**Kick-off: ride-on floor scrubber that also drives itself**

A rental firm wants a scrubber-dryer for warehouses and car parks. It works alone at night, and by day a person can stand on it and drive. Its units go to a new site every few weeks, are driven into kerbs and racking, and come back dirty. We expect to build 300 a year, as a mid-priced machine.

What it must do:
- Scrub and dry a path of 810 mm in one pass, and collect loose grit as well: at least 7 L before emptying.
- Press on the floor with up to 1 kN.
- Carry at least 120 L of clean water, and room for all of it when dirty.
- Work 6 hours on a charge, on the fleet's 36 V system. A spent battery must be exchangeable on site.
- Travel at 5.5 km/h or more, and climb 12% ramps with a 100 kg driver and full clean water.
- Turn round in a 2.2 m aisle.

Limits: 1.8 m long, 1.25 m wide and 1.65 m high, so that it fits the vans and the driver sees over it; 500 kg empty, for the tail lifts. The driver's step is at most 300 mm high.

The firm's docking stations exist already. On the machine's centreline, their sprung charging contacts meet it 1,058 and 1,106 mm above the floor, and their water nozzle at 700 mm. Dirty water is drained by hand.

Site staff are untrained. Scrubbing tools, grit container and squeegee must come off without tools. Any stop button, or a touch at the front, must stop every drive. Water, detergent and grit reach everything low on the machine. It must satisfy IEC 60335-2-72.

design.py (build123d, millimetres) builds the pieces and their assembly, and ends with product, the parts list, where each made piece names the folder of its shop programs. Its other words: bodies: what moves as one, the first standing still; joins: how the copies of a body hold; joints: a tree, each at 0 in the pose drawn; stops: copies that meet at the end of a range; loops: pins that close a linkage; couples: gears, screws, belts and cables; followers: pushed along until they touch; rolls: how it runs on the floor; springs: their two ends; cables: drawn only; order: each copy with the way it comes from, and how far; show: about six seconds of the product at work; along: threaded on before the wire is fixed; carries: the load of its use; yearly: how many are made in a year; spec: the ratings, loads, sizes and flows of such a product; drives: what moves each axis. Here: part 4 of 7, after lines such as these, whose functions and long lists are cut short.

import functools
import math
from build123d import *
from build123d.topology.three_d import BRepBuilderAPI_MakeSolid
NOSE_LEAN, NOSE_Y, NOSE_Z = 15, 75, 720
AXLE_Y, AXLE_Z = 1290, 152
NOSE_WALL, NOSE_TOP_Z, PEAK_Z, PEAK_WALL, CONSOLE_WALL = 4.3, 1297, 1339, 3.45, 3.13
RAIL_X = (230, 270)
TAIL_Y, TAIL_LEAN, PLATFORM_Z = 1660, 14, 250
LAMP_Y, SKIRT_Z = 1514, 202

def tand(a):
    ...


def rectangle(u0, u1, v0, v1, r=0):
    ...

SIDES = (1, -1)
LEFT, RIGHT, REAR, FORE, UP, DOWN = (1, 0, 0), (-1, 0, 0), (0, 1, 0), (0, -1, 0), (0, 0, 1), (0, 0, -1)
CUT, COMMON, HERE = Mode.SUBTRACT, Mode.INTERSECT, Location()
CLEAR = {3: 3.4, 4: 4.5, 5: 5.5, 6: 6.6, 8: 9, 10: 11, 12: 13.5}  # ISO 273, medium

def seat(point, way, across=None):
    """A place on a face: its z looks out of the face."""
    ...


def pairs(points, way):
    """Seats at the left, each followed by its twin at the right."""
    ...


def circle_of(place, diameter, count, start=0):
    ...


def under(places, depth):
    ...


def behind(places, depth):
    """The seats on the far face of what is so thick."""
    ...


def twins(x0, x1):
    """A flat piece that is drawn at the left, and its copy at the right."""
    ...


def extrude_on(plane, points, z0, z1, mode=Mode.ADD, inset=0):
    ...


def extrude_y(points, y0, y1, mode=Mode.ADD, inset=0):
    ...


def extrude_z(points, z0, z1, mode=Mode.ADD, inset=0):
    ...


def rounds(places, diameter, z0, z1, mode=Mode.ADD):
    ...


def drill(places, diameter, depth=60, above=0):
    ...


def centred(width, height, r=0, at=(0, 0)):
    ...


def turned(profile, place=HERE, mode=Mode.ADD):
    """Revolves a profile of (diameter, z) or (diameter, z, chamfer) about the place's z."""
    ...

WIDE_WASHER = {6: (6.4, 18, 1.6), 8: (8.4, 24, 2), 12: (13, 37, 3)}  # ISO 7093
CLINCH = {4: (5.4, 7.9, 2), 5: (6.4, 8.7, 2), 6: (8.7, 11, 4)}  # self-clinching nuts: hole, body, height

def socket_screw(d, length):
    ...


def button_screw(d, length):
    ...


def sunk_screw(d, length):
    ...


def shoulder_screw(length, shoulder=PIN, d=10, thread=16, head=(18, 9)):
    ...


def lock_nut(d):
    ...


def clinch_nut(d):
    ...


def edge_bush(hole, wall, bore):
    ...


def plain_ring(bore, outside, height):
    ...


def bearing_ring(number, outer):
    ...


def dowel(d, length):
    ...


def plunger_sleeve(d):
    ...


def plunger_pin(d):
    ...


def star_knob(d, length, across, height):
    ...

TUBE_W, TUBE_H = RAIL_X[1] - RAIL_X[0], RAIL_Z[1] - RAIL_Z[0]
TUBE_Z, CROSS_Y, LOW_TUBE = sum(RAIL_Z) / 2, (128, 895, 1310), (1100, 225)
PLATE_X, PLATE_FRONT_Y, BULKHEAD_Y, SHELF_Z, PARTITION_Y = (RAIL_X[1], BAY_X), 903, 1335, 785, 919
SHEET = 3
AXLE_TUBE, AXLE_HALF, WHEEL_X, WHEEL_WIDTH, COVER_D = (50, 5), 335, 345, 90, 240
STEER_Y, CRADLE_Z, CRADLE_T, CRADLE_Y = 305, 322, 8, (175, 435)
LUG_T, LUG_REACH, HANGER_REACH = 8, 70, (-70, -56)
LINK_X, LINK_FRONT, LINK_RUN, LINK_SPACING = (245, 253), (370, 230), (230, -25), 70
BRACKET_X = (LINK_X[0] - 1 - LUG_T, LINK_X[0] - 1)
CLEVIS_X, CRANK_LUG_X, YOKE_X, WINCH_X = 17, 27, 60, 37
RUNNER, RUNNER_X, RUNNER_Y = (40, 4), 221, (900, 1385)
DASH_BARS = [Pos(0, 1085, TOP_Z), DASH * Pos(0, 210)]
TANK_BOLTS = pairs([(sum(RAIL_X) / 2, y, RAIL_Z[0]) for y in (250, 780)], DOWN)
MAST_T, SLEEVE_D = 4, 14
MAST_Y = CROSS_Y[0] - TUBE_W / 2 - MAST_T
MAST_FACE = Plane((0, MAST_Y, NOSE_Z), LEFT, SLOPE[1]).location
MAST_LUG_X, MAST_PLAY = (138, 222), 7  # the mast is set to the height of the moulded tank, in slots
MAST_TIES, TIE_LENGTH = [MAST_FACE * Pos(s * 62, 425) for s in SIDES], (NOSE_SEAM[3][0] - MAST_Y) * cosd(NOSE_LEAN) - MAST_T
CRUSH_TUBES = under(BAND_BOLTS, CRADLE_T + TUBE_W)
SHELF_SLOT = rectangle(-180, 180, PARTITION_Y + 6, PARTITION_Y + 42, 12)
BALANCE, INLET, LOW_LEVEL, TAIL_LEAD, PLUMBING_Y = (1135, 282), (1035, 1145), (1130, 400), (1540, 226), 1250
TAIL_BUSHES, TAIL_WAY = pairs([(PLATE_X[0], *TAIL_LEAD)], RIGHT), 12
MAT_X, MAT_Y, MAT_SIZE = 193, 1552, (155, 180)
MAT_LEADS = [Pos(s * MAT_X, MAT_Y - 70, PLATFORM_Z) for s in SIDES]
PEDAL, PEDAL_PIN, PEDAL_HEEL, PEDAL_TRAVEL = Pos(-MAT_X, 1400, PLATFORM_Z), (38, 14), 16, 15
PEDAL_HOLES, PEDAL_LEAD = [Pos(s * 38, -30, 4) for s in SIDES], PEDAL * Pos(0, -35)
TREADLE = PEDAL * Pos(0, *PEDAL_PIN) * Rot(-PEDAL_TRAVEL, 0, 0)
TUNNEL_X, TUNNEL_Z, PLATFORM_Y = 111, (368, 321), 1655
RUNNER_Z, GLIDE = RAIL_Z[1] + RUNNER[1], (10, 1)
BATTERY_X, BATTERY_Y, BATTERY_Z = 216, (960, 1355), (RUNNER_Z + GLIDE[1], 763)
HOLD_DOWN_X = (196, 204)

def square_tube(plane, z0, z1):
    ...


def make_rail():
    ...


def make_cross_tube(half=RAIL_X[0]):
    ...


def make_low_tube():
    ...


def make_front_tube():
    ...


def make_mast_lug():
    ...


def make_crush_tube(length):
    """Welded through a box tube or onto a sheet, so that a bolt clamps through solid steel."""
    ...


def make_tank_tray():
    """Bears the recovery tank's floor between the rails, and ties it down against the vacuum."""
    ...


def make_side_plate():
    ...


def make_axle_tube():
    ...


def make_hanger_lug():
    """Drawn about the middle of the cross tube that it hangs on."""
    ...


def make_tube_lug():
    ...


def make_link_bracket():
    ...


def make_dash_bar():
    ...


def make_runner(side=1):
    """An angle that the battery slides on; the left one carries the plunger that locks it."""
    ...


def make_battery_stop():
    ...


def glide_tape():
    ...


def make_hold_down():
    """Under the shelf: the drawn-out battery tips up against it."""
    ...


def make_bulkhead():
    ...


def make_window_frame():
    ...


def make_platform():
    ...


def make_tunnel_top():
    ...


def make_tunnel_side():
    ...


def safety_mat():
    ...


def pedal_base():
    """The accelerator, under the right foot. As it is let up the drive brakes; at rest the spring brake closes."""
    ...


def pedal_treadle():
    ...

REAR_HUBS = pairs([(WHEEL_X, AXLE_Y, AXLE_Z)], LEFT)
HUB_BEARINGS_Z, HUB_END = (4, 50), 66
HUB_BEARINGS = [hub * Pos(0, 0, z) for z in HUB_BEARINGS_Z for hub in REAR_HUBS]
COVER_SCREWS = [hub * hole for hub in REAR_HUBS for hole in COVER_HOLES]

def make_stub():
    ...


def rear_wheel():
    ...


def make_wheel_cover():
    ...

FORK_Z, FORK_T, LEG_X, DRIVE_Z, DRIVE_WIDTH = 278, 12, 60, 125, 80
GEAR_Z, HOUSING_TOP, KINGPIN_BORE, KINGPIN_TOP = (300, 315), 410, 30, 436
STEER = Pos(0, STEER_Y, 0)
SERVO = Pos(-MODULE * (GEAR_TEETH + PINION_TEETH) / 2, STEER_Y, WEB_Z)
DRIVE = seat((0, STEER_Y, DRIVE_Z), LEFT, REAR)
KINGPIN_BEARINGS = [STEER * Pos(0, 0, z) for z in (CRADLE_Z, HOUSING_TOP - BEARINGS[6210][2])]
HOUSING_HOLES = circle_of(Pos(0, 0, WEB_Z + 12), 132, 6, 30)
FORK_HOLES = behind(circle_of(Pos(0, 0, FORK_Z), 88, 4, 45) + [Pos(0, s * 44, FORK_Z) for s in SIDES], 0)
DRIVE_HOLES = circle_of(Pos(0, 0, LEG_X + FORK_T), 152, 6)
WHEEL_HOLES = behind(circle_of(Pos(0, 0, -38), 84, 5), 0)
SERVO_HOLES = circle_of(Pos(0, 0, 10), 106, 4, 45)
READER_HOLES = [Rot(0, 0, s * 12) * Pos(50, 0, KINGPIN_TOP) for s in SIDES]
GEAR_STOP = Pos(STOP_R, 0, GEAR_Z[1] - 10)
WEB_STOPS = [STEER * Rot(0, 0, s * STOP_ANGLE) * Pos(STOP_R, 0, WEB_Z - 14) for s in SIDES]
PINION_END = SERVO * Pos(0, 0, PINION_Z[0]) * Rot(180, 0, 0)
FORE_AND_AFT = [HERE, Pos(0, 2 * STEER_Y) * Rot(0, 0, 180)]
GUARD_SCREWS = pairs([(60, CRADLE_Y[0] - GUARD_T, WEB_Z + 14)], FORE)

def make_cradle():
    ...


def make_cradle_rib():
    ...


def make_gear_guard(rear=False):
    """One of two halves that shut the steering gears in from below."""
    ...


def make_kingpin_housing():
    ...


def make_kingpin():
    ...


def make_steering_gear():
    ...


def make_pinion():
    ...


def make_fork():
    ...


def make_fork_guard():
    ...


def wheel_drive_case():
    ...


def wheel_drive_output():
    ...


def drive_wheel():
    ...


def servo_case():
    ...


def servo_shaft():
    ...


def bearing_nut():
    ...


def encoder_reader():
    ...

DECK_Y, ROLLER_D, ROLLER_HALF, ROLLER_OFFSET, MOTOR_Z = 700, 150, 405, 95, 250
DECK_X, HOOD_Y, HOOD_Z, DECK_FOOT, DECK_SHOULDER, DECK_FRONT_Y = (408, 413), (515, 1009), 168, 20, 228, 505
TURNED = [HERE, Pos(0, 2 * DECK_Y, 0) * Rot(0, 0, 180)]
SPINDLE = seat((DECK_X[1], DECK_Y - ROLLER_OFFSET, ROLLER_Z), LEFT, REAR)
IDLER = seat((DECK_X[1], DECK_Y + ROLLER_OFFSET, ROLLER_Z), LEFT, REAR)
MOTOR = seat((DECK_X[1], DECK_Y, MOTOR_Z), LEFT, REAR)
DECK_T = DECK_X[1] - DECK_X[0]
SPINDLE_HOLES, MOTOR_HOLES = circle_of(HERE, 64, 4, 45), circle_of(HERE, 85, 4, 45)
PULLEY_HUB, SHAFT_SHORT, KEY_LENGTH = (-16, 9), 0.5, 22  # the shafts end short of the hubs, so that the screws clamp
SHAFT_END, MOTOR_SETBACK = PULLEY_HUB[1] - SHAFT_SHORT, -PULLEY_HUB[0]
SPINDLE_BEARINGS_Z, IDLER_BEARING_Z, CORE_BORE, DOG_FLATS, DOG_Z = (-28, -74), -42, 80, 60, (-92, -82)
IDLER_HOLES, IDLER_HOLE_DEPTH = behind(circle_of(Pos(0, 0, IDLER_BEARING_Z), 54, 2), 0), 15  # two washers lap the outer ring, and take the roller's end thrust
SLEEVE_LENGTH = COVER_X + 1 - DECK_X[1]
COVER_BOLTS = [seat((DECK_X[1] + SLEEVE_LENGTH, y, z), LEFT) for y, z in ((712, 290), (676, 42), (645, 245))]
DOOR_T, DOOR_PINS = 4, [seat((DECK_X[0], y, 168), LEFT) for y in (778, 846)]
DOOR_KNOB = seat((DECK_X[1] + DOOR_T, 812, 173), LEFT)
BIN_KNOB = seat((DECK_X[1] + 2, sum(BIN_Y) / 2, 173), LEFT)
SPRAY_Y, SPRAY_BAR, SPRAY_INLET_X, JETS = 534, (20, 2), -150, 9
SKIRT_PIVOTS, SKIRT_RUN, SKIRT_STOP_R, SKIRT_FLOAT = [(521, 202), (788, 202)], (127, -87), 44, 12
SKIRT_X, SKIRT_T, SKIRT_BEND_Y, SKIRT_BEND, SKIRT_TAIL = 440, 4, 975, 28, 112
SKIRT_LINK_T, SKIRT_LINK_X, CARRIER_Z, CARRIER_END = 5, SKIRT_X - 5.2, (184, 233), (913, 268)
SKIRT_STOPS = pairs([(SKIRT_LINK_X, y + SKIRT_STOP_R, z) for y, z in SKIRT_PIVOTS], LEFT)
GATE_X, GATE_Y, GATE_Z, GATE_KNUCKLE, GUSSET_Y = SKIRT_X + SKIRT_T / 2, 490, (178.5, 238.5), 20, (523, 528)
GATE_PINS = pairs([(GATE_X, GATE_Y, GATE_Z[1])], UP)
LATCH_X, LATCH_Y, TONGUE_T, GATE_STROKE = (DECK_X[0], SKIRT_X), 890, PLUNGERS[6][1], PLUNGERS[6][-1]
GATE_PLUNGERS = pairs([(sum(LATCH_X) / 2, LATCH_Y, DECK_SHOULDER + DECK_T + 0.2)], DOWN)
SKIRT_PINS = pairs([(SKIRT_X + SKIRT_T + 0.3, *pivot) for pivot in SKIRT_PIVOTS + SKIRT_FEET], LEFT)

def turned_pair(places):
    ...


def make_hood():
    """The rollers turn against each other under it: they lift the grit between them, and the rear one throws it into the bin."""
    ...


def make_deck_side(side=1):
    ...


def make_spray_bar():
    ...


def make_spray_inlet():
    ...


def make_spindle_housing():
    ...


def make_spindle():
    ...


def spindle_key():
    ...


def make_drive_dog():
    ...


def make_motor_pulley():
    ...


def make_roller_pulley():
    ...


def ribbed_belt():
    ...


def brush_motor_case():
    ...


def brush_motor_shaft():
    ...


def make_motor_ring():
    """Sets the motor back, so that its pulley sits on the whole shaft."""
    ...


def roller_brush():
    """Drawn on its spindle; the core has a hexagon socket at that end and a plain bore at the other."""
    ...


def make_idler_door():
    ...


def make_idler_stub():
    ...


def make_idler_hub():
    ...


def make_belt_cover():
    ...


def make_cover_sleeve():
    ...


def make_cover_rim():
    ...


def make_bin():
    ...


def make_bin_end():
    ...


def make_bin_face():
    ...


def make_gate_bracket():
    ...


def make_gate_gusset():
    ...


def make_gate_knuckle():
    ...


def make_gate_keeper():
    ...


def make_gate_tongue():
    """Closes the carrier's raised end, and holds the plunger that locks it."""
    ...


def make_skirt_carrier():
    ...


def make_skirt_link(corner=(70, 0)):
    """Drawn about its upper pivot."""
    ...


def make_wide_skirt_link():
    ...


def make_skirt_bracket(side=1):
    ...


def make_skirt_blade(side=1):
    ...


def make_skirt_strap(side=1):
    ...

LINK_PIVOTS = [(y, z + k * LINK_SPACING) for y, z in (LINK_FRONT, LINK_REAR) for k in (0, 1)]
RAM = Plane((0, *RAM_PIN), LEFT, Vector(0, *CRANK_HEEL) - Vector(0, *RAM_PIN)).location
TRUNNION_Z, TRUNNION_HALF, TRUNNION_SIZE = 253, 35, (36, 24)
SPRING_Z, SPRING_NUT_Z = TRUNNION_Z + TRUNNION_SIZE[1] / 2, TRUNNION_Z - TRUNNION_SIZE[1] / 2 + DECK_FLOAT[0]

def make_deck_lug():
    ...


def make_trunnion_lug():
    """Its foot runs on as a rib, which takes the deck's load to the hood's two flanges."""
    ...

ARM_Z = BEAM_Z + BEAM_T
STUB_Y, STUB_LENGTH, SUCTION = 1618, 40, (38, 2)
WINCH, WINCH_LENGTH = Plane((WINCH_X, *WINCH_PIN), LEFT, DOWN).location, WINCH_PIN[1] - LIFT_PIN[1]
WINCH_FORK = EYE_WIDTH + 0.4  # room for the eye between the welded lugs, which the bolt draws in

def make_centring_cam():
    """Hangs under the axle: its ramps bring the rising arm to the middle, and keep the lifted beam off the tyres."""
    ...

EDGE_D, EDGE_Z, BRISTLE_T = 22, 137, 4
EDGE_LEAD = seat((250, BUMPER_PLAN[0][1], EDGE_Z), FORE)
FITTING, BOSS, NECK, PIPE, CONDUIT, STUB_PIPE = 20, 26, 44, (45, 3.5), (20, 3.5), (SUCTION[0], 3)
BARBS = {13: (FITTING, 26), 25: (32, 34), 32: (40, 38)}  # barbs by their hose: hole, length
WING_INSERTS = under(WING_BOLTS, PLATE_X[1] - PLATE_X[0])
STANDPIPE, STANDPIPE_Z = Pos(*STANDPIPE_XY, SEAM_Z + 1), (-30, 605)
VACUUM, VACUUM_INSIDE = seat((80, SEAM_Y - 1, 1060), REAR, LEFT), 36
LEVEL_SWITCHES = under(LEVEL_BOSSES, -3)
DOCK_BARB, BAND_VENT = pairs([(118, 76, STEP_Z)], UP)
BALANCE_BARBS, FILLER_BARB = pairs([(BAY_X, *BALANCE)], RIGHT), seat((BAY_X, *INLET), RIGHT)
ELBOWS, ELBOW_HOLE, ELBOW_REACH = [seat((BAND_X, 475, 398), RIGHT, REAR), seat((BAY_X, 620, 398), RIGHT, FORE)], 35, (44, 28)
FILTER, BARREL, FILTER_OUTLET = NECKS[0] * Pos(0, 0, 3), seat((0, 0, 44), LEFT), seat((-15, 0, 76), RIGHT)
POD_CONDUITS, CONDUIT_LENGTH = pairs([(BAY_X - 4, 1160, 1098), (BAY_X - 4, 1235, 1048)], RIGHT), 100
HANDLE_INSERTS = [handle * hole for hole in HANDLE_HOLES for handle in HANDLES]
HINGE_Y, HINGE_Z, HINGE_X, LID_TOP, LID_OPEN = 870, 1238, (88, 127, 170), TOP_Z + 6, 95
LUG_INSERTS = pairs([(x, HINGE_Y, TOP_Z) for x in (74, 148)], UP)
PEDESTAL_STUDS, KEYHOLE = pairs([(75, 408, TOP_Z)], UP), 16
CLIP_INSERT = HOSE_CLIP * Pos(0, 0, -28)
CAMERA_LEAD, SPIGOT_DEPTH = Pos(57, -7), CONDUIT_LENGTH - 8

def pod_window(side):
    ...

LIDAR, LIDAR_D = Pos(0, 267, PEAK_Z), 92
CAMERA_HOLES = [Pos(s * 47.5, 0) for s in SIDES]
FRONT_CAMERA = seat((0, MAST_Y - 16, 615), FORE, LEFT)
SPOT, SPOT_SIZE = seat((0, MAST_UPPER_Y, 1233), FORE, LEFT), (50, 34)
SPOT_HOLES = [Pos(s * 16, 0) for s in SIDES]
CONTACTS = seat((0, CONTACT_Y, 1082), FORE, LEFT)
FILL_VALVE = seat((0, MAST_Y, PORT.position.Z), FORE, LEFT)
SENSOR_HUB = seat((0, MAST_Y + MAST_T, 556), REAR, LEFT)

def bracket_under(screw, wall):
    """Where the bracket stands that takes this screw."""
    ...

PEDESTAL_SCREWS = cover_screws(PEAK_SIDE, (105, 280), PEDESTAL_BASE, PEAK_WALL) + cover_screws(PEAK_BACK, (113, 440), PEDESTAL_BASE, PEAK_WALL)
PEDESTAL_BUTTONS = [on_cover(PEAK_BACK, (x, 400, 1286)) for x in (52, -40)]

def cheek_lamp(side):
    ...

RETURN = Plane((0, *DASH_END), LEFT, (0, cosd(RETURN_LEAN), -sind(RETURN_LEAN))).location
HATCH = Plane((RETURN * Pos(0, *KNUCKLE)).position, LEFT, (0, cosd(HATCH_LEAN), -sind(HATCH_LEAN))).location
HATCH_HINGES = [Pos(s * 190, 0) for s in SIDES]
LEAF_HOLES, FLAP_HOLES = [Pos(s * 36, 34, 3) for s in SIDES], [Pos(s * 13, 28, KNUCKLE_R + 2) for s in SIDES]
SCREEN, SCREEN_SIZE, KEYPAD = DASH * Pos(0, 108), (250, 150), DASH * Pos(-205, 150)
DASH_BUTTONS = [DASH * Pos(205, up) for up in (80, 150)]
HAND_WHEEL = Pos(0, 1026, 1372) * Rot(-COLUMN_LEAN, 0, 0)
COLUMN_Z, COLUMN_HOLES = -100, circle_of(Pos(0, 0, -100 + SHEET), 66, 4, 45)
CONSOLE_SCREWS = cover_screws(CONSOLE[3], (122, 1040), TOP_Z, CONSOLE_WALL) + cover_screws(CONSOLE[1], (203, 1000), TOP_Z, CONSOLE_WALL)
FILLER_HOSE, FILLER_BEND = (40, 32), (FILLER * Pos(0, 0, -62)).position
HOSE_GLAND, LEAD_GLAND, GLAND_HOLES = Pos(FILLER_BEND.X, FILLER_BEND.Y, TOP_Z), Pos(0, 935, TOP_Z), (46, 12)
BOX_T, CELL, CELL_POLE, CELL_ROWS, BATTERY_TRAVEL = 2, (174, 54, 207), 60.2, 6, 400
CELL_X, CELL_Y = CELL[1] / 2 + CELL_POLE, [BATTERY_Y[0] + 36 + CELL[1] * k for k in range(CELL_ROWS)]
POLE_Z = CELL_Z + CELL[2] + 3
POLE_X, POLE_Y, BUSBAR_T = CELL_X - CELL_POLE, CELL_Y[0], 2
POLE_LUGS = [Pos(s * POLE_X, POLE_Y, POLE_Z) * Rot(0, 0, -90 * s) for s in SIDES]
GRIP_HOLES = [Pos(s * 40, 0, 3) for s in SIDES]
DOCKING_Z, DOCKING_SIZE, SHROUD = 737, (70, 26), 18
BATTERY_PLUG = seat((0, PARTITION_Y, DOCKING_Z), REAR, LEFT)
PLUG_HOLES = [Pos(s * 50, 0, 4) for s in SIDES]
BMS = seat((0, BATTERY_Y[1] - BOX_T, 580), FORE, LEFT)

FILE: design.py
def battery_socket():
    with BuildPart() as socket:
        extrude_z(centred(*DOCKING_SIZE, 3), -6, 0)
        extrude_z(centred(*DOCKING_SIZE, 3), 0, SHROUD, inset=-4)
        extrude_z(centred(118, 30, 4), 0, 4)
        extrude_z(centred(*DOCKING_SIZE, 3), 1.5, SHROUD, CUT)
        chamfer(socket.faces().sort_by(Axis.Z)[-1].inner_wires()[0].edges(), 2)
        drill(PLUG_HOLES, CLEAR[5])
    return socket.part


def battery_plug():
    """Its nose floats, and enters the socket's shroud by 15."""
    gap = BATTERY_Y[0] - PARTITION_Y
    with BuildPart() as plug:
        extrude_z(centred(118, 30, 4), 0, 4)
        extrude_z(centred(*DOCKING_SIZE, 3), 0, gap - SHROUD - 2, inset=-4)
        extrude_z(centred(*DOCKING_SIZE, 3), 0, gap - 3, inset=0.3)
        chamfer(plug.faces().sort_by(Axis.Z)[-1].edges(), 2)
        drill(PLUG_HOLES, CLEAR[5])
    return plug.part


def folding_handle():
    with BuildPart() as handle:
        extrude_z(centred(110, 24, 3), 0, 3)
        extrude_z(centred(116, 62, 12, (0, 40)), 3, 9)
        extrude_z(centred(104, 50, 6, (0, 40)), 3, 9, CUT)
        drill(GRIP_HOLES, CLEAR[5])
    return handle.part


def lifting_eye():
    with BuildPart() as eye:
        extrude_z(centred(44, 36, 12, (0, 12)), 1, 7)
        extrude_z(centred(32, 24, 6, (0, 12)), 1, 7, CUT)
        extrude_z(centred(22, 22, 2, (0, -6)), 0, 9)
    return eye.part


def service_socket():
    with BuildPart() as socket:
        turned([(0, -16), (20, -16, 1), (20, 0), (26, 0), (26, 4, 1), (0, 4)])
    return socket.part


# ---- Electronics, on a shelf over the battery
def on_shelf(x, y):
    return Pos(x, y, SHELF_Z)


HUB_SIZE, COMPUTER_SIZE, CONTROLLER_SIZE, DRIVER_SIZE = (130, 50, 28), (170, 120, 60), (150, 110, 55), (96, 70, 35)
CONTACTOR_SIZE, FUSE_SIZE, BLOCK_SIZE = (50, 50, 70), (70, 30, 30), (150, 36, 30)
COMPUTER, TRACTION_CONTROLLER, BRUSH_CONTROLLER = on_shelf(-155, 1040), on_shelf(165, 1035), on_shelf(165, 1170)
STEERING_DRIVER, CONVERTER = on_shelf(-190, 1170), on_shelf(-195, 1275)
FUSE, CONTACTOR, POWER_BLOCK = on_shelf(10, 1000), on_shelf(10, 1080), on_shelf(-20, 1165)
CHASSIS_HUB = seat((-110, CROSS_Y[2] - TUBE_W / 2, TUBE_Z), FORE, LEFT)
SHELF_UNITS = [(COMPUTER, COMPUTER_SIZE), (TRACTION_CONTROLLER, CONTROLLER_SIZE), (BRUSH_CONTROLLER, CONTROLLER_SIZE), (STEERING_DRIVER, DRIVER_SIZE), (CONVERTER, DRIVER_SIZE),
               (FUSE, FUSE_SIZE), (CONTACTOR, CONTACTOR_SIZE), (POWER_BLOCK, BLOCK_SIZE)]
BOARD_SIZE, BOARD_T, STANDOFF = (160, 100), 1.6, 10
BOARD = on_shelf(0, 1272) * Pos(0, 0, STANDOFF - SHEET)
BOARD_HOLES = [Pos(s * (BOARD_SIZE[0] / 2 - 5), t * (BOARD_SIZE[1] / 2 - 5), BOARD_T) for s in SIDES for t in SIDES] + [Pos(0, t * 22, BOARD_T) for t in SIDES]
BOARD_PLUGS = {"supply": (-66, 0), "computer": (-52, -40), "sensors": (-22, -40), "chassis": (8, -40), "coil": (32, -40), "bus": (56, -40),
               "steering": (-56, 40), "keys": (-26, 40), "level": (0, 40), "wheel": (26, 40), "stop": (54, 40), "full": (66, 16), "fan": (66, -14)}
BAY_FAN, FAN_SIZE = on_shelf(180, 1282), (92, 25)
FAN_HOLES = [Pos(s * 41.25, t * 41.25, FAN_SIZE[1]) for s in SIDES for t in SIDES]
TURBINE = seat((VACUUM.position.X, PARTITION_Y, VACUUM.position.Z), REAR, LEFT)
TURBINE_HOLES, EXHAUST = circle_of(Pos(0, 0, 6), 170, 3, 30), seat((0, 80, 55), REAR)
PUMP = seat((-PLATE_X[0], PLUMBING_Y, 345), LEFT, FORE)
VALVE = Pos(SPRAY_INLET_X, SPRAY_Y, HOOD_Z - SHEET + 35)


def unit_holes(size):
    return [Pos(s * (size[0] / 2 + 9), 0, 3) for s in SIDES]


SHELF_SCREWS = [place * hole for place, size in SHELF_UNITS for hole in unit_holes(size)]


@functools.cache
def boxed_unit(size, fins=0):
    """A bought case on two ears, with its sockets along the front of its top."""
    width, depth, height = size
    with BuildPart() as unit:
        extrude_z(centred(width + 34, 24, 4), 0, 3)
        extrude_z(centred(width, depth, 4), 0, height - 8)
        extrude_z(centred(width - 12, 20, 2, (0, 14 - depth / 2)), height - 8, height)
        for k in range(fins):
            extrude_z(centred(3, depth - 38, 0, ((k - (fins - 1) / 2) * (width - 16) / (fins - 1), 14)), height - 8, height)
        drill(unit_holes(size), CLEAR[5])
    return unit.part


def make_rear_tube():
    with BuildPart() as tube:
        square_tube(Plane((0, CROSS_Y[2], TUBE_Z), REAR, LEFT), -RAIL_X[0], RAIL_X[0])
        drill([CHASSIS_HUB * hole for hole in unit_holes(HUB_SIZE)], 5, 12)
    return tube.part


def make_shelf():
    with BuildPart() as shelf:
        extrude_z(rectangle(-PLATE_X[0], PLATE_X[0], PARTITION_Y, BULKHEAD_Y), SHELF_Z - SHEET, SHELF_Z)
        extrude_z(SHELF_SLOT, SHELF_Z - SHEET, SHELF_Z, CUT, -1.5)
        drill(SHELF_SCREWS, CLINCH[5][0])
        drill([BAY_FAN], FAN_SIZE[0] - 4)
        drill(on(BAY_FAN, FAN_HOLES), CLINCH[4][0])
        drill([BOARD * hole for hole in BOARD_HOLES], 4.2)
    return shelf.part


def edge_trim():
    with BuildPart() as trim:
        extrude_z(SHELF_SLOT, SHELF_Z - SHEET, SHELF_Z, inset=-1.5)
        extrude_z(SHELF_SLOT, SHELF_Z, SHELF_Z + 1.5, inset=-4)
        extrude_z(SHELF_SLOT, SHELF_Z - SHEET, SHELF_Z + 1.5, CUT)
    return trim.part


def make_partition():
    with BuildPart() as partition:
        extrude_y(rectangle(-PLATE_X[0], PLATE_X[0], 705, 1175), PARTITION_Y - SHEET, PARTITION_Y)
        for window in (rectangle(-230, -35, 820, 1135, 25), rectangle(5, 230, 820, 935, 25)):
            extrude_y(window, PARTITION_Y - SHEET, PARTITION_Y, CUT)
        drill([TURBINE], 58)
        drill([TURBINE * hole for hole in TURBINE_HOLES], CLINCH[6][0])
        drill([BATTERY_PLUG * hole for hole in PLUG_HOLES], CLINCH[5][0])
    return partition.part


def make_io_board():
    with BuildPart() as board:
        extrude_z(centred(*BOARD_SIZE), 0, BOARD_T)
        drill(BOARD_HOLES, 3.2)
    return board.part


def turbine_case():
    with BuildPart() as case:
        turned([(32, 0), (190, 0), (190, 6), (145, 6), (145, 85, 6), (96, 85), (96, 165, 6), (0, 165), (0, 78), (132, 78), (132, 8), (32, 8)])
        rounds([EXHAUST], 32, -10, 0)
        drill([EXHAUST], 26, 20)
        drill(TURBINE_HOLES, CLEAR[6], 8)
    return case.part


def turbine_fan():
    with BuildPart() as fan:
        turned([(36, 12), (126, 12), (126, 70), (12, 70), (12, 77.9), (0, 77.9), (0, 60), (36, 40)])
    return fan.part


def bay_fan():
    """Blows the air from over the battery through the bay, and out by the hatch."""
    size, height = FAN_SIZE
    with BuildPart() as fan:
        extrude_z(centred(size, size, 5), 0, height)
        rounds([HERE], size - 4, 0, height, CUT)
        rounds([HERE], 38, 0, height)
        for angle in range(0, 180, 30):
            extrude_on(Rot(0, 0, angle), centred(size - 2, 2), height - 3, height)
        drill(FAN_HOLES, CLEAR[4])
    return fan.part


def diaphragm_pump():
    with BuildPart() as pump:
        extrude_z(centred(104, 26, 5), 0, 4)
        drill([Pos(s * 42, 0, 4) for s in SIDES], CLEAR[5])
        extrude_z(centred(60, 50, 8), 0, 74)
        turned([(0, 24), (58, 24), (58, 120, 4), (0, 120)], seat((0, 0, 42), (0, 1, 0)))
    return pump.part


def solenoid_valve():
    with BuildPart() as valve:
        turned([(12.92, -14), (24, -14, 1), (24, 0), (32, 0), (32, 26), (0, 26), (0, 0), (12.92, 0)])
        extrude_z(centred(30, 36, 4), 26, 58)
        rounds([seat((0, 0, 13), REAR)], 13, 10, 36)
    return valve.part


# ---- Where the copies stand
def placed(piece, places):
    return [place * piece for place in places]


def on(base, places):
    return [base * place for place in places]


def shifted(xs, y=0, z=0):
    return [Pos(x, y, z) for x in xs]


def sided(x, width):
    """The low x of two things of that width, which stand so far out on either side."""
    return (x, -x - width)


FLIP = Rot(180, 0, 0)

CROSS_TUBES = [Pos(0, y, TUBE_Z) for y in CROSS_Y[1:]]
HANGER_LUGS = shifted(sided(CRANK_LUG_X, LUG_T), CROSS_Y[1], TUBE_Z) + shifted([WINCH_X + x for x in sided(WINCH_FORK / 2, LUG_T)], CROSS_Y[2], TUBE_Z)
TUBE_LUGS = shifted(sided(CLEVIS_X, LUG_T), *LOW_TUBE) + [Pos(x, *LOW_TUBE) * FLIP for x in sided(YOKE_X + 2, LUG_T)]
LINKS = [twin * Pos(0, *pivot) for pivot in LINK_PIVOTS[:2] for twin in twins(*LINK_X)]
SKIRT_LINKS = [Pos(x, *pivot) for pivot in SKIRT_PIVOTS for x in sided(SKIRT_LINK_X, SKIRT_LINK_T)]
SPINDLES, IDLERS, MOTORS = turned_pair([SPINDLE]), turned_pair([IDLER]), turned_pair([MOTOR])
SPINDLE_BEARINGS = turned_pair([SPINDLE * Pos(0, 0, z) for z in SPINDLE_BEARINGS_Z])
DECK_SCREWS, FLANGE_SCREWS = turned_pair(on(SPINDLE, SPINDLE_HOLES)), turned_pair(on(MOTOR, MOTOR_HOLES))
IDLER_CLAMPS = turned_pair(on(IDLER, IDLER_HOLES))
SPRING_NUT = Pos(0, DECK_Y, SPRING_NUT_Z) * FLIP
CUFFS = [STANDPIPE * Pos(0, 0, STANDPIPE_Z[0]) * FLIP, Pos(0, STUB_Y, ARM_Z + STUB_LENGTH)]
WING_SEATS, LUG_SEATS = WING_INSERTS + HANDLE_INSERTS, [*LUG_INSERTS, CLIP_INSERT, *PEDESTAL_STUDS]
HINGE_PINS = pairs([(HINGE_X[2], HINGE_Y, HINGE_Z)], LEFT)
COVER_BRACKETS = [bracket_under(screw, PEAK_WALL) for screw in PEDESTAL_SCREWS] + [bracket_under(screw, CONSOLE_WALL) for screw in CONSOLE_SCREWS]
LEAF_SCREWS = [RETURN * hinge * hole for hinge in HATCH_HINGES for hole in LEAF_HOLES]
HATCH_SCREWS = [HATCH * hinge * hole for hinge in HATCH_HINGES for hole in FLAP_HOLES]
SENSOR_SCREWS = on(FRONT_CAMERA, behind(CAMERA_HOLES, 16 + MAST_T)) + on(SPOT, behind(SPOT_HOLES, MAST_T))
HUB_SCREWS = [hub * hole for hub in (SENSOR_HUB, CHASSIS_HUB) for hole in unit_holes(HUB_SIZE)]
PANEL_NUTS = behind(PEDESTAL_BUTTONS, PEAK_WALL) + behind(DASH_BUTTONS, SHEET)


# ---- Cables and hoses
def cable(d, finish, *corners, free_bend=False):
    """Runs by straights and bends of three diameters' radius; a name among the corners says which body holds those that follow. A free bend hangs between two bodies."""
    body, bodies, points = "frame", [], []
    for corner in corners:
        body = corner if isinstance(corner, str) else body
        if not isinstance(corner, str):
            bodies.append(body)
            points.append(Vector(corner))
    ways = [(b - a).normalized() for a, b in zip(points, points[1:])]
    through = [(bodies[0], points[0], ways[0])]
    for before, body, point, a, b in zip(bodies, bodies[1:], points[1:], ways, ways[1:]):
        reach = 3.1 * d * tand(a.get_angle(b) / 2)
        through += [(before if free_bend else body, point - a * reach, a), (body, point + b * reach, b)] if reach > 0.5 else [(body, point, b)]
    through.append((bodies[-1], points[-1], ways[-1]))
    return {"d": d, "finish": finish, "through": [[body, [round(c, 2) for c in point], [round(c, 4) for c in way]] for body, point, way in through]}


def at(place, x=0, y=0, z=0):
    return (place * Pos(x, y, z)).position


def port(place, size, x, out):
    """A socket of a boxed unit, and a point so far in front of it."""
    return [at(place, x, 14 - size[1] / 2, size[2] + z) for z in (0, out)]


def shelf_port(place, x, level):
    size = next(size for unit, size in SHELF_UNITS if unit is place)
    return port(place, size, x, level - SHELF_Z - size[2])


def board_port(name, level):
    point = at(BOARD, *BOARD_PLUGS[name], BOARD_T)
    return [point, (point.X, point.Y, level)]


def sensor_port(k, y):
    return port(SENSOR_HUB, HUB_SIZE, 12 * k - 54, y - MAST_Y - MAST_T - HUB_SIZE[2])


def chassis_port(k, y):
    return port(CHASSIS_HUB, HUB_SIZE, 12 * k - 54, CHASSIS_HUB.position.Y - HUB_SIZE[2] - y)


def under_the_hub(k, level):
    start, ahead = chassis_port(k, 1244)
    return [start, ahead, (ahead.X, ahead.Y, level), (ahead.X, 1322, level)]


def jumper(d, finish, first, second):
    return cable(d, finish, *first, *second[::-1])


def to_front(x, level, lane=None):
    """Down through the shelf's slot, under the cross tube and forward under the recovery tank."""
    lane = x if lane is None else lane
    return [(x, DROP_Y, level), (x, DROP_Y, 415), (x, 850, 415), (lane, 740, LOOM_Z)]


def up_the_mast(x, top=1215):
    """Between the mast and the recovery tank."""
    y = MAST_Y + MAST_T + 4
    return [(x, y, 665), (x, y, NOSE_Z), (x, y + (top - NOSE_Z) * tand(NOSE_LEAN), top)]


def dash_lead(place, depth, x=0):
    return [at(place, x, 0, -depth - z) for z in (0, 40)]


PLUS, MINUS, POWER, SIGNAL, HOSE = "red rubber", "black rubber", "#2a2a2c rubber", "#3c3c40 rubber", "#44484a rubber"
DROP_Y, LOOM_Z, PLUG_TOP, DRIVE_LEAD_Y = PARTITION_Y + 22, 480, DOCKING_Z + DOCKING_SIZE[1] / 2 + 4, STEER_Y + 99
POD_LEAD = [*(at(pod_window(1) * CAMERA_LEAD, z=z) for z in (-16, -31)), at(POD_CONDUITS[2], z=30)]
HEAD_MODULES = [cheek_lamp(s) for s in SIDES]

# Rails. 38.4 V, 150 A: cells, battery manager, plug, main fuse, contactor, power block with a fuse for each branch, then
#   traction controller (fuse 100 A, leads of 25 mm2): wheel drive by three leads of 25 mm2 through the kingpin, its brake and encoder by a fourth; the pedal;
#   brush controller (fuse 80 A, leads of 25 mm2): both brush motors and the turbine;   steering driver (fuse 20 A): servo and its encoder.
#   The charging contacts feed their own 60 A fuse and the block's minus, through a diode that leaves the strips dead off the dock.
# 24 V, 15 A: a 15 A fuse in the main holder, key switch, converter, control board, then
#   computer: lidar, three cameras, screen;   CAN: battery manager, both controllers, steering driver, steering sensor;
#   board inputs: keypad, stop button, both full switches;   board outputs: contactor coil, bay fan;
#   chassis hub: low level switch, mats, tail lamps, and, fed through the board's stop relay, both actuators, pump and water valve;
#   sensor hub: ring encoder, safety edge, fill valve (shut by the solution's full switch), head lamps, spot and its sounder (the horn), start button, rear stop button.
# Both stop buttons and the safety edge lie in series with the coils of the contactor and of the stop relay: each cuts all drives, and the spring brake closes.
CABLES = [
    # Battery
    cable(11, PLUS, "battery", at(POLE_LUGS[0], 17, 0, 6.5), (POLE_X, BATTERY_Y[0] + 6, DOCKING_Z - 9)),
    cable(11, MINUS, "battery", at(POLE_LUGS[1], 17, 0, 6.5), (-POLE_X - 8, POLE_Y + 35, POLE_Z + 16), (-58, 1080, 736), (-60, 1343, 736), at(BMS, -60, 48, 10)),
    cable(11, MINUS, "battery", at(BMS, -20, 48, 10), (-20, 1343, 746), (-20, BATTERY_Y[0] + 6, 744)),
    cable(6, SIGNAL, "battery", at(BMS, 60, 48, 10), (60, 1343, 724), (60, POLE_Y + 40, 724), (CELL_X + CELL_POLE, POLE_Y + 27, POLE_Z + 5)),
    cable(5, SIGNAL, "battery", at(BMS, 10, 48, 10), (10, 1343, 742), (5, BATTERY_Y[0] + 6, 742)),
    # 38.4 V
    jumper(11, PLUS, [(POLE_X, 935, PLUG_TOP), (POLE_X, 935, 865)], shelf_port(FUSE, -22, 865)),
    jumper(11, PLUS, shelf_port(FUSE, 22, 895), shelf_port(CONTACTOR, -11, 895)),
    jumper(11, PLUS, shelf_port(CONTACTOR, 11, 895), shelf_port(POWER_BLOCK, 48, 895)),
    jumper(11, MINUS, [(-POLE_X, 935, PLUG_TOP), (-POLE_X, 935, 875)], shelf_port(POWER_BLOCK, -20, 875)),
    jumper(9, PLUS, shelf_port(POWER_BLOCK, 34, 915), shelf_port(TRACTION_CONTROLLER, -44, 915)),
    jumper(9, MINUS, shelf_port(POWER_BLOCK, 6, 930), shelf_port(TRACTION_CONTROLLER, -60, 930)),
    jumper(9, PLUS, shelf_port(POWER_BLOCK, 20, 945), shelf_port(BRUSH_CONTROLLER, -44, 945)),
    jumper(9, MINUS, shelf_port(POWER_BLOCK, 62, 890), shelf_port(BRUSH_CONTROLLER, -62, 890)),
    jumper(7, POWER, shelf_port(POWER_BLOCK, -48, 860), shelf_port(STEERING_DRIVER, 30, 860)),
    *(cable(9, POWER, *shelf_port(TRACTION_CONTROLLER, 1.5 * x - 10, 900), *to_front(118 + x, 900), (118 + x, 540, 476), (x, 420, 476), (x, STEER_Y + 2, 476), "fork", (x, STEER_Y + 2, 263),
            (45 + x, DRIVE_LEAD_Y - x, 263), (150, DRIVE_LEAD_Y - x, 215), (170, DRIVE_LEAD_Y - x, DRIVE_Z + x), at(DRIVE, 50, x, 170)) for x in (-9.5, 0, 9.5)),
    cable(6, SIGNAL, *shelf_port(TRACTION_CONTROLLER, 22, 900), *to_front(137, 900), (137, 540, 484), (0, 420, 484), (0, STEER_Y - 7, 484), "fork", (0, STEER_Y - 7, 255),
          (45, DRIVE_LEAD_Y, 255), (135, DRIVE_LEAD_Y, 205), (150, DRIVE_LEAD_Y, DRIVE_Z), at(DRIVE, 65, 0, 150)),
    cable(4, SIGNAL, *shelf_port(TRACTION_CONTROLLER, 42, 950), (-94, DROP_Y, 950), (-94, DROP_Y, 430), (-94, 1150, 430), (-MAT_X, 1310, 385), (-MAT_X, 1310, 225), at(PEDAL_LEAD, z=-25), at(PEDAL_LEAD)),
    cable(10, POWER, *shelf_port(BRUSH_CONTROLLER, 5, 875), *to_front(168, 875)[:3], "deck", (187, 790, MOTOR_Z), (187, DECK_Y + 48, MOTOR_Z)),
    cable(10, POWER, *shelf_port(BRUSH_CONTROLLER, -20, 960), *to_front(-168, 960)[:3], "deck", (-187, 790, MOTOR_Z), (-187, DECK_Y + 48, MOTOR_Z)),
    cable(8, POWER, *shelf_port(BRUSH_CONTROLLER, 25, 1060), (80, 1129, 1060), at(TURBINE, z=165)),
    cable(9, POWER, *shelf_port(STEERING_DRIVER, 0, 885), *to_front(-150, 885), (-150, 420, 452), at(SERVO, 0, 44, 122)),
    cable(7, PLUS, *shelf_port(FUSE, 8, 840), *to_front(58, 840), (58, 540, 458), (75, 300, 458), (105, 166, LOOM_Z), (105, 166, 625), (105, 92, 645), (92, 92, NOSE_Z), at(MAST_FACE, 92, 300, 12), (40, 186, 1058), (0, 186, 1058), at(CONTACTS, 0, -24, -16)),
    cable(7, MINUS, *shelf_port(POWER_BLOCK, -36, 845), *to_front(-58, 845), (-58, 540, 458), (-75, 300, 458), (-105, 166, LOOM_Z), (-105, 166, 625), (-105, 92, 645), (-92, 92, NOSE_Z), at(MAST_FACE, -92, 300, 12), (-40, 190, 1106), (0, 190, 1106), at(CONTACTS, 0, 24, -16)),
    # 24 V and signals in the bay
    jumper(6, PLUS, shelf_port(FUSE, -6, 970), [*dash_lead(DASH_BUTTONS[1], SHEET + 32, 5), (210, 1200, 970)]),
    jumper(6, PLUS, dash_lead(DASH_BUTTONS[1], SHEET + 32, -5), shelf_port(CONVERTER, 30, 985)),
    jumper(6, MINUS, shelf_port(POWER_BLOCK, -8, 850), shelf_port(CONVERTER, 15, 850)),
    jumper(7, POWER, shelf_port(CONVERTER, -10, 865), board_port("supply", 865)),
    jumper(7, SIGNAL, board_port("computer", 905), shelf_port(COMPUTER, 70, 905)),
    jumper(4, SIGNAL, board_port("coil", 872), [*shelf_port(CONTACTOR, 0, 872), (45, 1130, 872)]),
    jumper(4, SIGNAL, board_port("bus", 860), shelf_port(BRUSH_CONTROLLER, 45, 860)),
    jumper(4, SIGNAL, shelf_port(BRUSH_CONTROLLER, 60, 860), shelf_port(TRACTION_CONTROLLER, 60, 860)),
    jumper(4, SIGNAL, shelf_port(COMPUTER, 50, 905), [(0, 935, PLUG_TOP), (0, 935, 905)]),
    jumper(4, SIGNAL, board_port("steering", 840), shelf_port(STEERING_DRIVER, -30, 840)),
    jumper(4, SIGNAL, board_port("wheel", 1040), [at(HAND_WHEEL, z=COLUMN_Z - 42), at(LEAD_GLAND, z=14), at(LEAD_GLAND, z=-40), (-6, 1040, 1110)]),
    jumper(4, SIGNAL, board_port("stop", 1020), dash_lead(DASH_BUTTONS[0], SHEET + 32)),
    jumper(4, SIGNAL, board_port("keys", 1020), dash_lead(KEYPAD, 0)),
    jumper(4, SIGNAL, board_port("level", 1000), [at(LEVEL_SWITCHES[0], z=12), at(LEVEL_SWITCHES[0], z=36), at(LEVEL_SWITCHES[0], z=36) + (0, 0, 155)]),
    jumper(4, SIGNAL, board_port("full", 1005), [at(LEVEL_SWITCHES[2], z=12), at(LEVEL_SWITCHES[2], z=60), at(LEVEL_SWITCHES[2], z=60) - (0, 0, 90)]),
    jumper(4, SIGNAL, board_port("fan", 835), [at(BAY_FAN, -FAN_SIZE[0] / 2, -24, 12), at(BAY_FAN, -70, -24, 12), at(BAY_FAN, -70, -24, 50)]),
    jumper(6, SIGNAL, shelf_port(COMPUTER, -70, 1060), dash_lead(SCREEN, 30, -80)),
    *(jumper(4, SIGNAL, shelf_port(COMPUTER, x, 1048), [(s * p.X, p.Y, p.Z) for p in POD_LEAD] + [(s * 200, 1160, 1048)]) for s, x in ((1, -42), (-1, -56))),
    # Mast
    cable(6, SIGNAL, *shelf_port(COMPUTER, 20, 870), *to_front(-76, 870, -66), (-66, 166, LOOM_Z), (-66, 166, 590), *up_the_mast(-21), (0, 267, 1290), at(LIDAR)),
    cable(5, SIGNAL, *shelf_port(COMPUTER, 0, 875), *to_front(-132, 875), (-132, 560, LOOM_Z), (-85, 400, LOOM_Z), (-85, 160, LOOM_Z), (-85, 160, 590), (0, 145, 615), at(FRONT_CAMERA, z=-16)),
    cable(8, SIGNAL, *board_port("sensors", 920), *to_front(-44, 920), (-44, 166, LOOM_Z), *sensor_port(0, 166)[::-1]),
    cable(4, SIGNAL, (48, STEER_Y, KINGPIN_TOP), (48, STEER_Y, 466), (42, 160, 466), *sensor_port(8, 160)[::-1]),
    *(cable(4, SIGNAL, *sensor_port(k, 152), (s * 150, 152, 598), (s * 150, 92, 598), at(module, z=26), at(module, z=6)) for s, k, module in zip(SIDES, (9, 1), HEAD_MODULES)),
    cable(4, SIGNAL, *sensor_port(2, 152), (-125, 140, 630), (-125, 92, 655), (-125, 87, 700), at(FILL_VALVE, -25, 0, 17)),
    cable(4, SIGNAL, at(EDGE_LEAD), (256, 245, EDGE_Z - 4), (256, 245, 420), (256, 162, 420), (30, 162, 420), *sensor_port(7, 162)[::-1]),
    cable(4, SIGNAL, *sensor_port(5, 152), (7, 152, 610), *up_the_mast(7), (14, 262, 1275), (14, 310, 1275), (0, 310, 1233), at(SPOT)),
    *(cable(4, SIGNAL, *sensor_port(k, 152), (x, 152, 610), *up_the_mast(x), (x, 290, 1222), at(button, z=-80), at(button, z=-PEAK_WALL - 32)) for k, x, button in zip((6, 4), (21, -7), PEDESTAL_BUTTONS)),
    # Under the battery
    cable(9, SIGNAL, *board_port("chassis", 935), (-112, DROP_Y, 935), (-112, DROP_Y, 455), (-104, 1180, 455), chassis_port(5, 1180)[0]),
    cable(6, SIGNAL, *chassis_port(7, 1170), (0, 1150, 385), "ram", at(RAM, 0, 40, -10), at(RAM, 0, 40, 24)),
    cable(5, SIGNAL, *chassis_port(9, 1200), at(WINCH, 0, 40, -45), at(WINCH, 0, 40, 24)),
    cable(5, SIGNAL, *chassis_port(1, 1235), (-215, 1235, 420), at(PUMP, 0, -25, 55)),
    cable(4, SIGNAL, *chassis_port(0, 1190), (-225, *LOW_LEVEL), at(LEVEL_SWITCHES[1], z=12)),
    cable(4, SIGNAL, *chassis_port(4, 1100), (-135, 930, 400), (-135, 780, 400), "deck", (SPRAY_INLET_X, 600, 290), at(VALVE, z=90), at(VALVE, z=58)),
    *(cable(4, SIGNAL, *under_the_hub(k, 420), (s * 178, 1322, 420), (s * 178, 1322, 230), at(lead, z=-20), at(lead)) for s, k, lead in zip(SIDES, (8, 2), MAT_LEADS)),
    *(cable(4, SIGNAL, *under_the_hub(k, 408), (s * 165, 1322, 408), (s * 165, 1322, 215), (s * 235, 1420, TAIL_LEAD[1]), (s * 235, *TAIL_LEAD), (s * 345, *TAIL_LEAD), (s * 345, TAIL_LEAD[0] + 4, SKIRT_Z + 9)) for s, k in zip(SIDES, (6, 3))),
    # Hoses: between the tanks; strainer, pump, valve, spray bar; squeegee, standpipe; turbine's exhaust; from the dock
    cable(32, HOSE, *(at(barb, z=BARBS[25][1]) for barb in BALANCE_BARBS)),
    cable(32, HOSE, *(at(elbow, ELBOW_REACH[0], 0, ELBOW_REACH[1]) for elbow in ELBOWS)),
    cable(15, HOSE, at(FILTER * FILTER_OUTLET, z=40), at(FILTER * FILTER_OUTLET, z=130), (150, 1160, 215), (-140, 1160, 225), at(PUMP, z=130), at(PUMP, z=74)),
    cable(15, HOSE, at(PUMP, 30, 0, 45), at(PUMP, 90, 0, 45), (SPRAY_INLET_X, 1000, 345), (SPRAY_INLET_X, 860, 335), "deck", at(VALVE, 0, 120, 13), at(VALVE, 0, 36, 13)),
    cable(PIPE[0], MINUS, at(STANDPIPE, z=STANDPIPE_Z[0]), at(STANDPIPE, z=-198), (-100, 1100, 328), (-30, 1335, 312), (-15, 1425, 295), "squeegee", (0, STUB_Y, 245), at(CUFFS[1]), free_bend=True),
    cable(32, MINUS, at(TURBINE * EXHAUST), at(TURBINE * EXHAUST, z=50), (84, DROP_Y, 840), (84, DROP_Y, 740), (84, 933, 580), (84, 933, 400)),
    cable(15, HOSE, at(FILL_VALVE, 25, 0, 17), at(FILL_VALVE, 70, 0, 17), at(DOCK_BARB, z=95), at(DOCK_BARB, z=BARBS[13][1])),
]


if __name__ == "__main__":
    assembly = Compound(children=[
        *placed(make_rail(), twins(*RAIL_X)),  # Rail
        HERE * make_front_tube(),  # Front tube-1
        *placed(make_mast_lug(), twins(*MAST_LUG_X)),  # Mast lug
        *placed(make_crush_tube(TUBE_W), CRUSH_TUBES),  # Crush tube
        *placed(make_crush_tube(TUBE_H), under(TANK_BOLTS, TUBE_H)),  # Long crush tube
        HERE * make_tank_tray(),  # Tank tray-1
        *placed(make_crush_tube(TIE_LENGTH), behind(MAST_TIES, MAST_T)),  # Tie sleeve
        CROSS_TUBES[0] * make_cross_tube(),  # Cross tube-1
        HERE * make_rear_tube(),  # Rear tube-1
        Pos(0, *LOW_TUBE) * make_low_tube(),  # Low tube-1
        *placed(make_side_plate(), twins(*PLATE_X)),  # Side plate
        *placed(edge_bush(TAIL_WAY, PLATE_X[1] - PLATE_X[0], 9), TAIL_BUSHES),  # Lead bush
        HOSE_GLAND * edge_bush(GLAND_HOLES[0], SHEET, FILLER_HOSE[0] - 0.6),  # Dash bush-1
        LEAD_GLAND * edge_bush(GLAND_HOLES[1], SHEET, 4.1),  # Dash grommet-1
        HERE * make_cradle(),  # Cradle-1
        *placed(make_cradle_rib(), FORE_AND_AFT),  # Cradle rib
        *placed(make_link_bracket(), twins(*BRACKET_X)),  # Link bracket
        *placed(make_hanger_lug(), HANGER_LUGS),  # Hanger lug
        *placed(make_tube_lug(), TUBE_LUGS),  # Tube lug
        seat((-AXLE_HALF, AXLE_Y, AXLE_Z), LEFT) * make_axle_tube(),  # Axle tube-1
        *placed(make_stub(), REAR_HUBS),  # Stub
        HERE * make_centring_cam(),  # Centring cam-1
        HERE * make_runner(1),  # Left runner-1
        HERE * make_runner(-1),  # Right runner-1
        HERE * make_battery_stop(),  # Battery stop-1
        *placed(glide_tape(), shifted((RUNNER_X - RUNNER[0] + GLIDE[0] / 2, RUNNER[0] - RUNNER_X - GLIDE[0] / 2))),  # Glide tape
        *placed(make_hold_down(), twins(*HOLD_DOWN_X)),  # Hold-down
        HERE * make_partition(),  # Partition-1
        HERE * make_shelf(),  # Shelf-1
        HERE * make_bulkhead(),  # Bulkhead-1
        HERE * make_window_frame(),  # Window frame-1
        *placed(make_dash_bar(), DASH_BARS),  # Dash bar
        HERE * make_platform(),  # Platform-1
        HERE * make_tunnel_top(),  # Tunnel top-1
        *placed(make_tunnel_side(), twins(TUNNEL_X - 2, TUNNEL_X)),  # Tunnel side
        *placed(safety_mat(), shifted((MAT_X, -MAT_X), MAT_Y, PLATFORM_Z)),  # Safety mat
        PEDAL * pedal_base(),  # Pedal base-1
        TREADLE * pedal_treadle(),  # Pedal treadle-1
        *placed(button_screw(5, 10), on(PEDAL, PEDAL_HOLES)),  # Pedal screw
        *placed(clinch_nut(5), behind(on(PEDAL, PEDAL_HOLES), 4 + SHEET)),  # Pedal nut
        *placed(rear_wheel(), REAR_HUBS),  # Rear wheel
        *placed(bearing_ring(6206, False), HUB_BEARINGS),  # Wheel bearing inner ring
        *placed(bearing_ring(6206, True), HUB_BEARINGS),  # Wheel bearing outer ring
        *placed(plain_ring(*WIDE_WASHER[12]), under(REAR_HUBS, -HUB_END)),  # Stub washer
        *placed(socket_screw(12, 25), under(REAR_HUBS, -HUB_END - 3)),  # Stub screw
        *placed(make_wheel_cover(), REAR_HUBS),  # Wheel cover
        *placed(button_screw(5, 12), COVER_SCREWS),  # Cover screw
        STEER * make_kingpin_housing(),  # Kingpin housing-1
        *placed(socket_screw(8, 20), on(STEER, HOUSING_HOLES)),  # Housing screw
        *placed(bearing_ring(6210, False), KINGPIN_BEARINGS),  # Kingpin bearing inner ring
        *placed(bearing_ring(6210, True), KINGPIN_BEARINGS),  # Kingpin bearing outer ring
        STEER * make_kingpin(),  # Kingpin-1
        STEER * Pos(0, 0, HOUSING_TOP) * bearing_nut(),  # Kingpin nut-1
        STEER * Pos(0, 0, HOUSING_TOP + 13) * plain_ring(45.05, 72, 10),  # Encoder ring-1
        STEER * encoder_reader(),  # Encoder reader-1
        *placed(socket_screw(4, 35), on(STEER, READER_HOLES)),  # Reader screw
        STEER * make_steering_gear(),  # Steering gear-1
        STEER * GEAR_STOP * dowel(10, 16),  # Gear stop-1
        *placed(dowel(10, 14), WEB_STOPS),  # Cradle stop
        HERE * make_gear_guard(),  # Front gear guard-1
        HERE * make_gear_guard(True),  # Rear gear guard-1
        *placed(button_screw(6, 10), [turn * screw for turn in FORE_AND_AFT for screw in GUARD_SCREWS]),  # Guard screw
        STEER * make_fork(),  # Fork-1
        STEER * make_fork_guard(),  # Fork guard-1
        *placed(socket_screw(8, 35), on(STEER, FORK_HOLES)),  # Fork screw
        DRIVE * wheel_drive_case(),  # Wheel drive-1
        DRIVE * wheel_drive_output(),  # Wheel drive flange-1
        *placed(socket_screw(8, 25), on(DRIVE, DRIVE_HOLES)),  # Drive screw
        DRIVE * drive_wheel(),  # Drive wheel-1
        *placed(socket_screw(10, 20), on(DRIVE, WHEEL_HOLES)),  # Wheel screw
        SERVO * servo_case(),  # Steering servo-1
        SERVO * servo_shaft(),  # Servo shaft-1
        *placed(socket_screw(6, 18), on(SERVO, SERVO_HOLES)),  # Servo screw
        SERVO * make_pinion(),  # Pinion-1
        PINION_END * plain_ring(*WIDE_WASHER[8]),  # Pinion washer-1
        PINION_END * Pos(0, 0, 2) * button_screw(8, 16),  # Pinion screw-1
        HERE * make_hood(),  # Hood-1
        HERE * make_deck_side(1),  # Left deck side-1
        HERE * make_deck_side(-1),  # Right deck side-1
        HERE * make_spray_bar(),  # Spray bar-1
        VALVE * Pos(0, 0, -35) * make_spray_inlet(),  # Spray inlet-1
        *placed(make_deck_lug(), twins(*BRACKET_X)),  # Deck lug
        *placed(make_trunnion_lug(), twins(TRUNNION_HALF + 1, TRUNNION_HALF + 1 + LUG_T)),  # Trunnion lug
        *placed(make_gate_bracket(), [HERE, Pos(0, 0, sum(GATE_Z)) * Rot(0, 180, 0)]),  # Gate bracket
        *placed(make_gate_gusset(), [HERE, Pos(0, sum(GUSSET_Y)) * Rot(0, 0, 180)]),  # Gate gusset
        *placed(make_gate_keeper(), twins(*LATCH_X)),  # Gate keeper
        *placed(dowel(6, 12), turned_pair(DOOR_PINS)),  # Door pin
        *placed(make_spindle_housing(), SPINDLES),  # Spindle housing
        *placed(bearing_ring(6004, False), SPINDLE_BEARINGS),  # Spindle bearing inner ring
        *placed(bearing_ring(6004, True), SPINDLE_BEARINGS),  # Spindle bearing outer ring
        *placed(make_spindle(), SPINDLES),  # Spindle
        *placed(make_drive_dog(), SPINDLES),  # Drive dog
        *placed(spindle_key(), SPINDLES),  # Spindle key
        *placed(make_roller_pulley(), SPINDLES),  # Roller pulley
        *placed(plain_ring(*WIDE_WASHER[8]), under(SPINDLES, -PULLEY_HUB[1])),  # Spindle washer
        *placed(button_screw(8, 16), under(SPINDLES, -PULLEY_HUB[1] - 2)),  # Spindle screw
        *placed(make_motor_ring(), MOTORS),  # Motor ring
        *placed(brush_motor_case(), under(MOTORS, MOTOR_SETBACK)),  # Brush motor
        *placed(brush_motor_shaft(), under(MOTORS, MOTOR_SETBACK)),  # Brush motor shaft
        *placed(sunk_screw(5, 16), DECK_SCREWS),  # Deck screw
        *placed(sunk_screw(5, 30), FLANGE_SCREWS),  # Flange screw

        *placed(make_motor_pulley(), MOTORS),  # Motor pulley
        *placed(plain_ring(*WIDE_WASHER[6]), under(MOTORS, -PULLEY_HUB[1])),  # Motor washer
        *placed(button_screw(6, 12), under(MOTORS, -PULLEY_HUB[1] - 1.6)),  # Motor screw
        *placed(ribbed_belt(), SPINDLES),  # Belt
        *placed(make_belt_cover(), TURNED),  # Belt cover
        *placed(make_cover_rim(), TURNED),  # Cover rim
        *placed(make_cover_sleeve(), under(turned_pair(COVER_BOLTS), SLEEVE_LENGTH)),  # Cover sleeve
        *placed(button_screw(5, 25), turned_pair(COVER_BOLTS)),  # Belt cover screw
        *placed(roller_brush(), SPINDLES),  # Roller brush
        *placed(make_idler_door(), TURNED),  # Idler door
        *placed(make_idler_stub(), IDLERS),  # Idler stub
        *placed(bearing_ring(6004, False), under(IDLERS, -IDLER_BEARING_Z)),  # Idler bearing inner ring
        *placed(bearing_ring(6004, True), under(IDLERS, -IDLER_BEARING_Z)),  # Idler bearing outer ring
        *placed(make_idler_hub(), IDLERS),  # Idler hub
        *placed(plain_ring(*WIDE_WASHER[8]), behind(IDLERS, -IDLER_BEARING_Z)),  # Idler washer
        *placed(button_screw(8, 16), behind(IDLERS, 2 - IDLER_BEARING_Z)),  # Idler screw
        *placed(star_knob(6, 10, 30, 15), turned_pair([DOOR_KNOB])),  # Door knob
        HERE * make_bin(),  # Bin-1
        HERE * make_bin_end(),  # Bin end-1
        HERE * make_bin_face(),  # Bin face-1
        BIN_KNOB * star_knob(6, 8, 30, 15),  # Bin knob-1
        VALVE * solenoid_valve(),  # Water valve-1
        *placed(make_skirt_carrier(), twins(SKIRT_X, SKIRT_X + SKIRT_T)),  # Skirt carrier
        *placed(make_gate_knuckle(), under(GATE_PINS, GATE_Z[1] - GATE_Z[0] - DECK_T)),  # Gate knuckle
        *placed(shoulder_screw(60), GATE_PINS),  # Gate pin
        *placed(lock_nut(10), behind(GATE_PINS, 60)),  # Gate nut
        *placed(make_gate_tongue(), twins(*LATCH_X)),  # Gate tongue
        *placed(plunger_sleeve(6), GATE_PLUNGERS),  # Gate plunger sleeve
        *placed(plunger_pin(6), GATE_PLUNGERS),  # Gate plunger pin
        *placed(make_wide_skirt_link(), SKIRT_LINKS[:2]),  # Wide skirt link
        *placed(make_skirt_link(), SKIRT_LINKS[2:]),  # Skirt link
        *placed(dowel(6, 10), SKIRT_STOPS),  # Skirt stop
        *placed(shoulder_screw(4.5, 8, 6, 5, (15, 4)), SKIRT_PINS),  # Skirt pin
        HERE * make_skirt_bracket(1),  # Left skirt bracket-1
        HERE * make_skirt_blade(1),  # Left skirt blade-1
        HERE * make_skirt_strap(1),  # Left skirt strap-1
        HERE * make_skirt_bracket(-1),  # Right skirt bracket-1
        HERE * make_skirt_blade(-1),  # Right skirt blade-1
        HERE * make_skirt_strap(-1),  # Right skirt strap-1
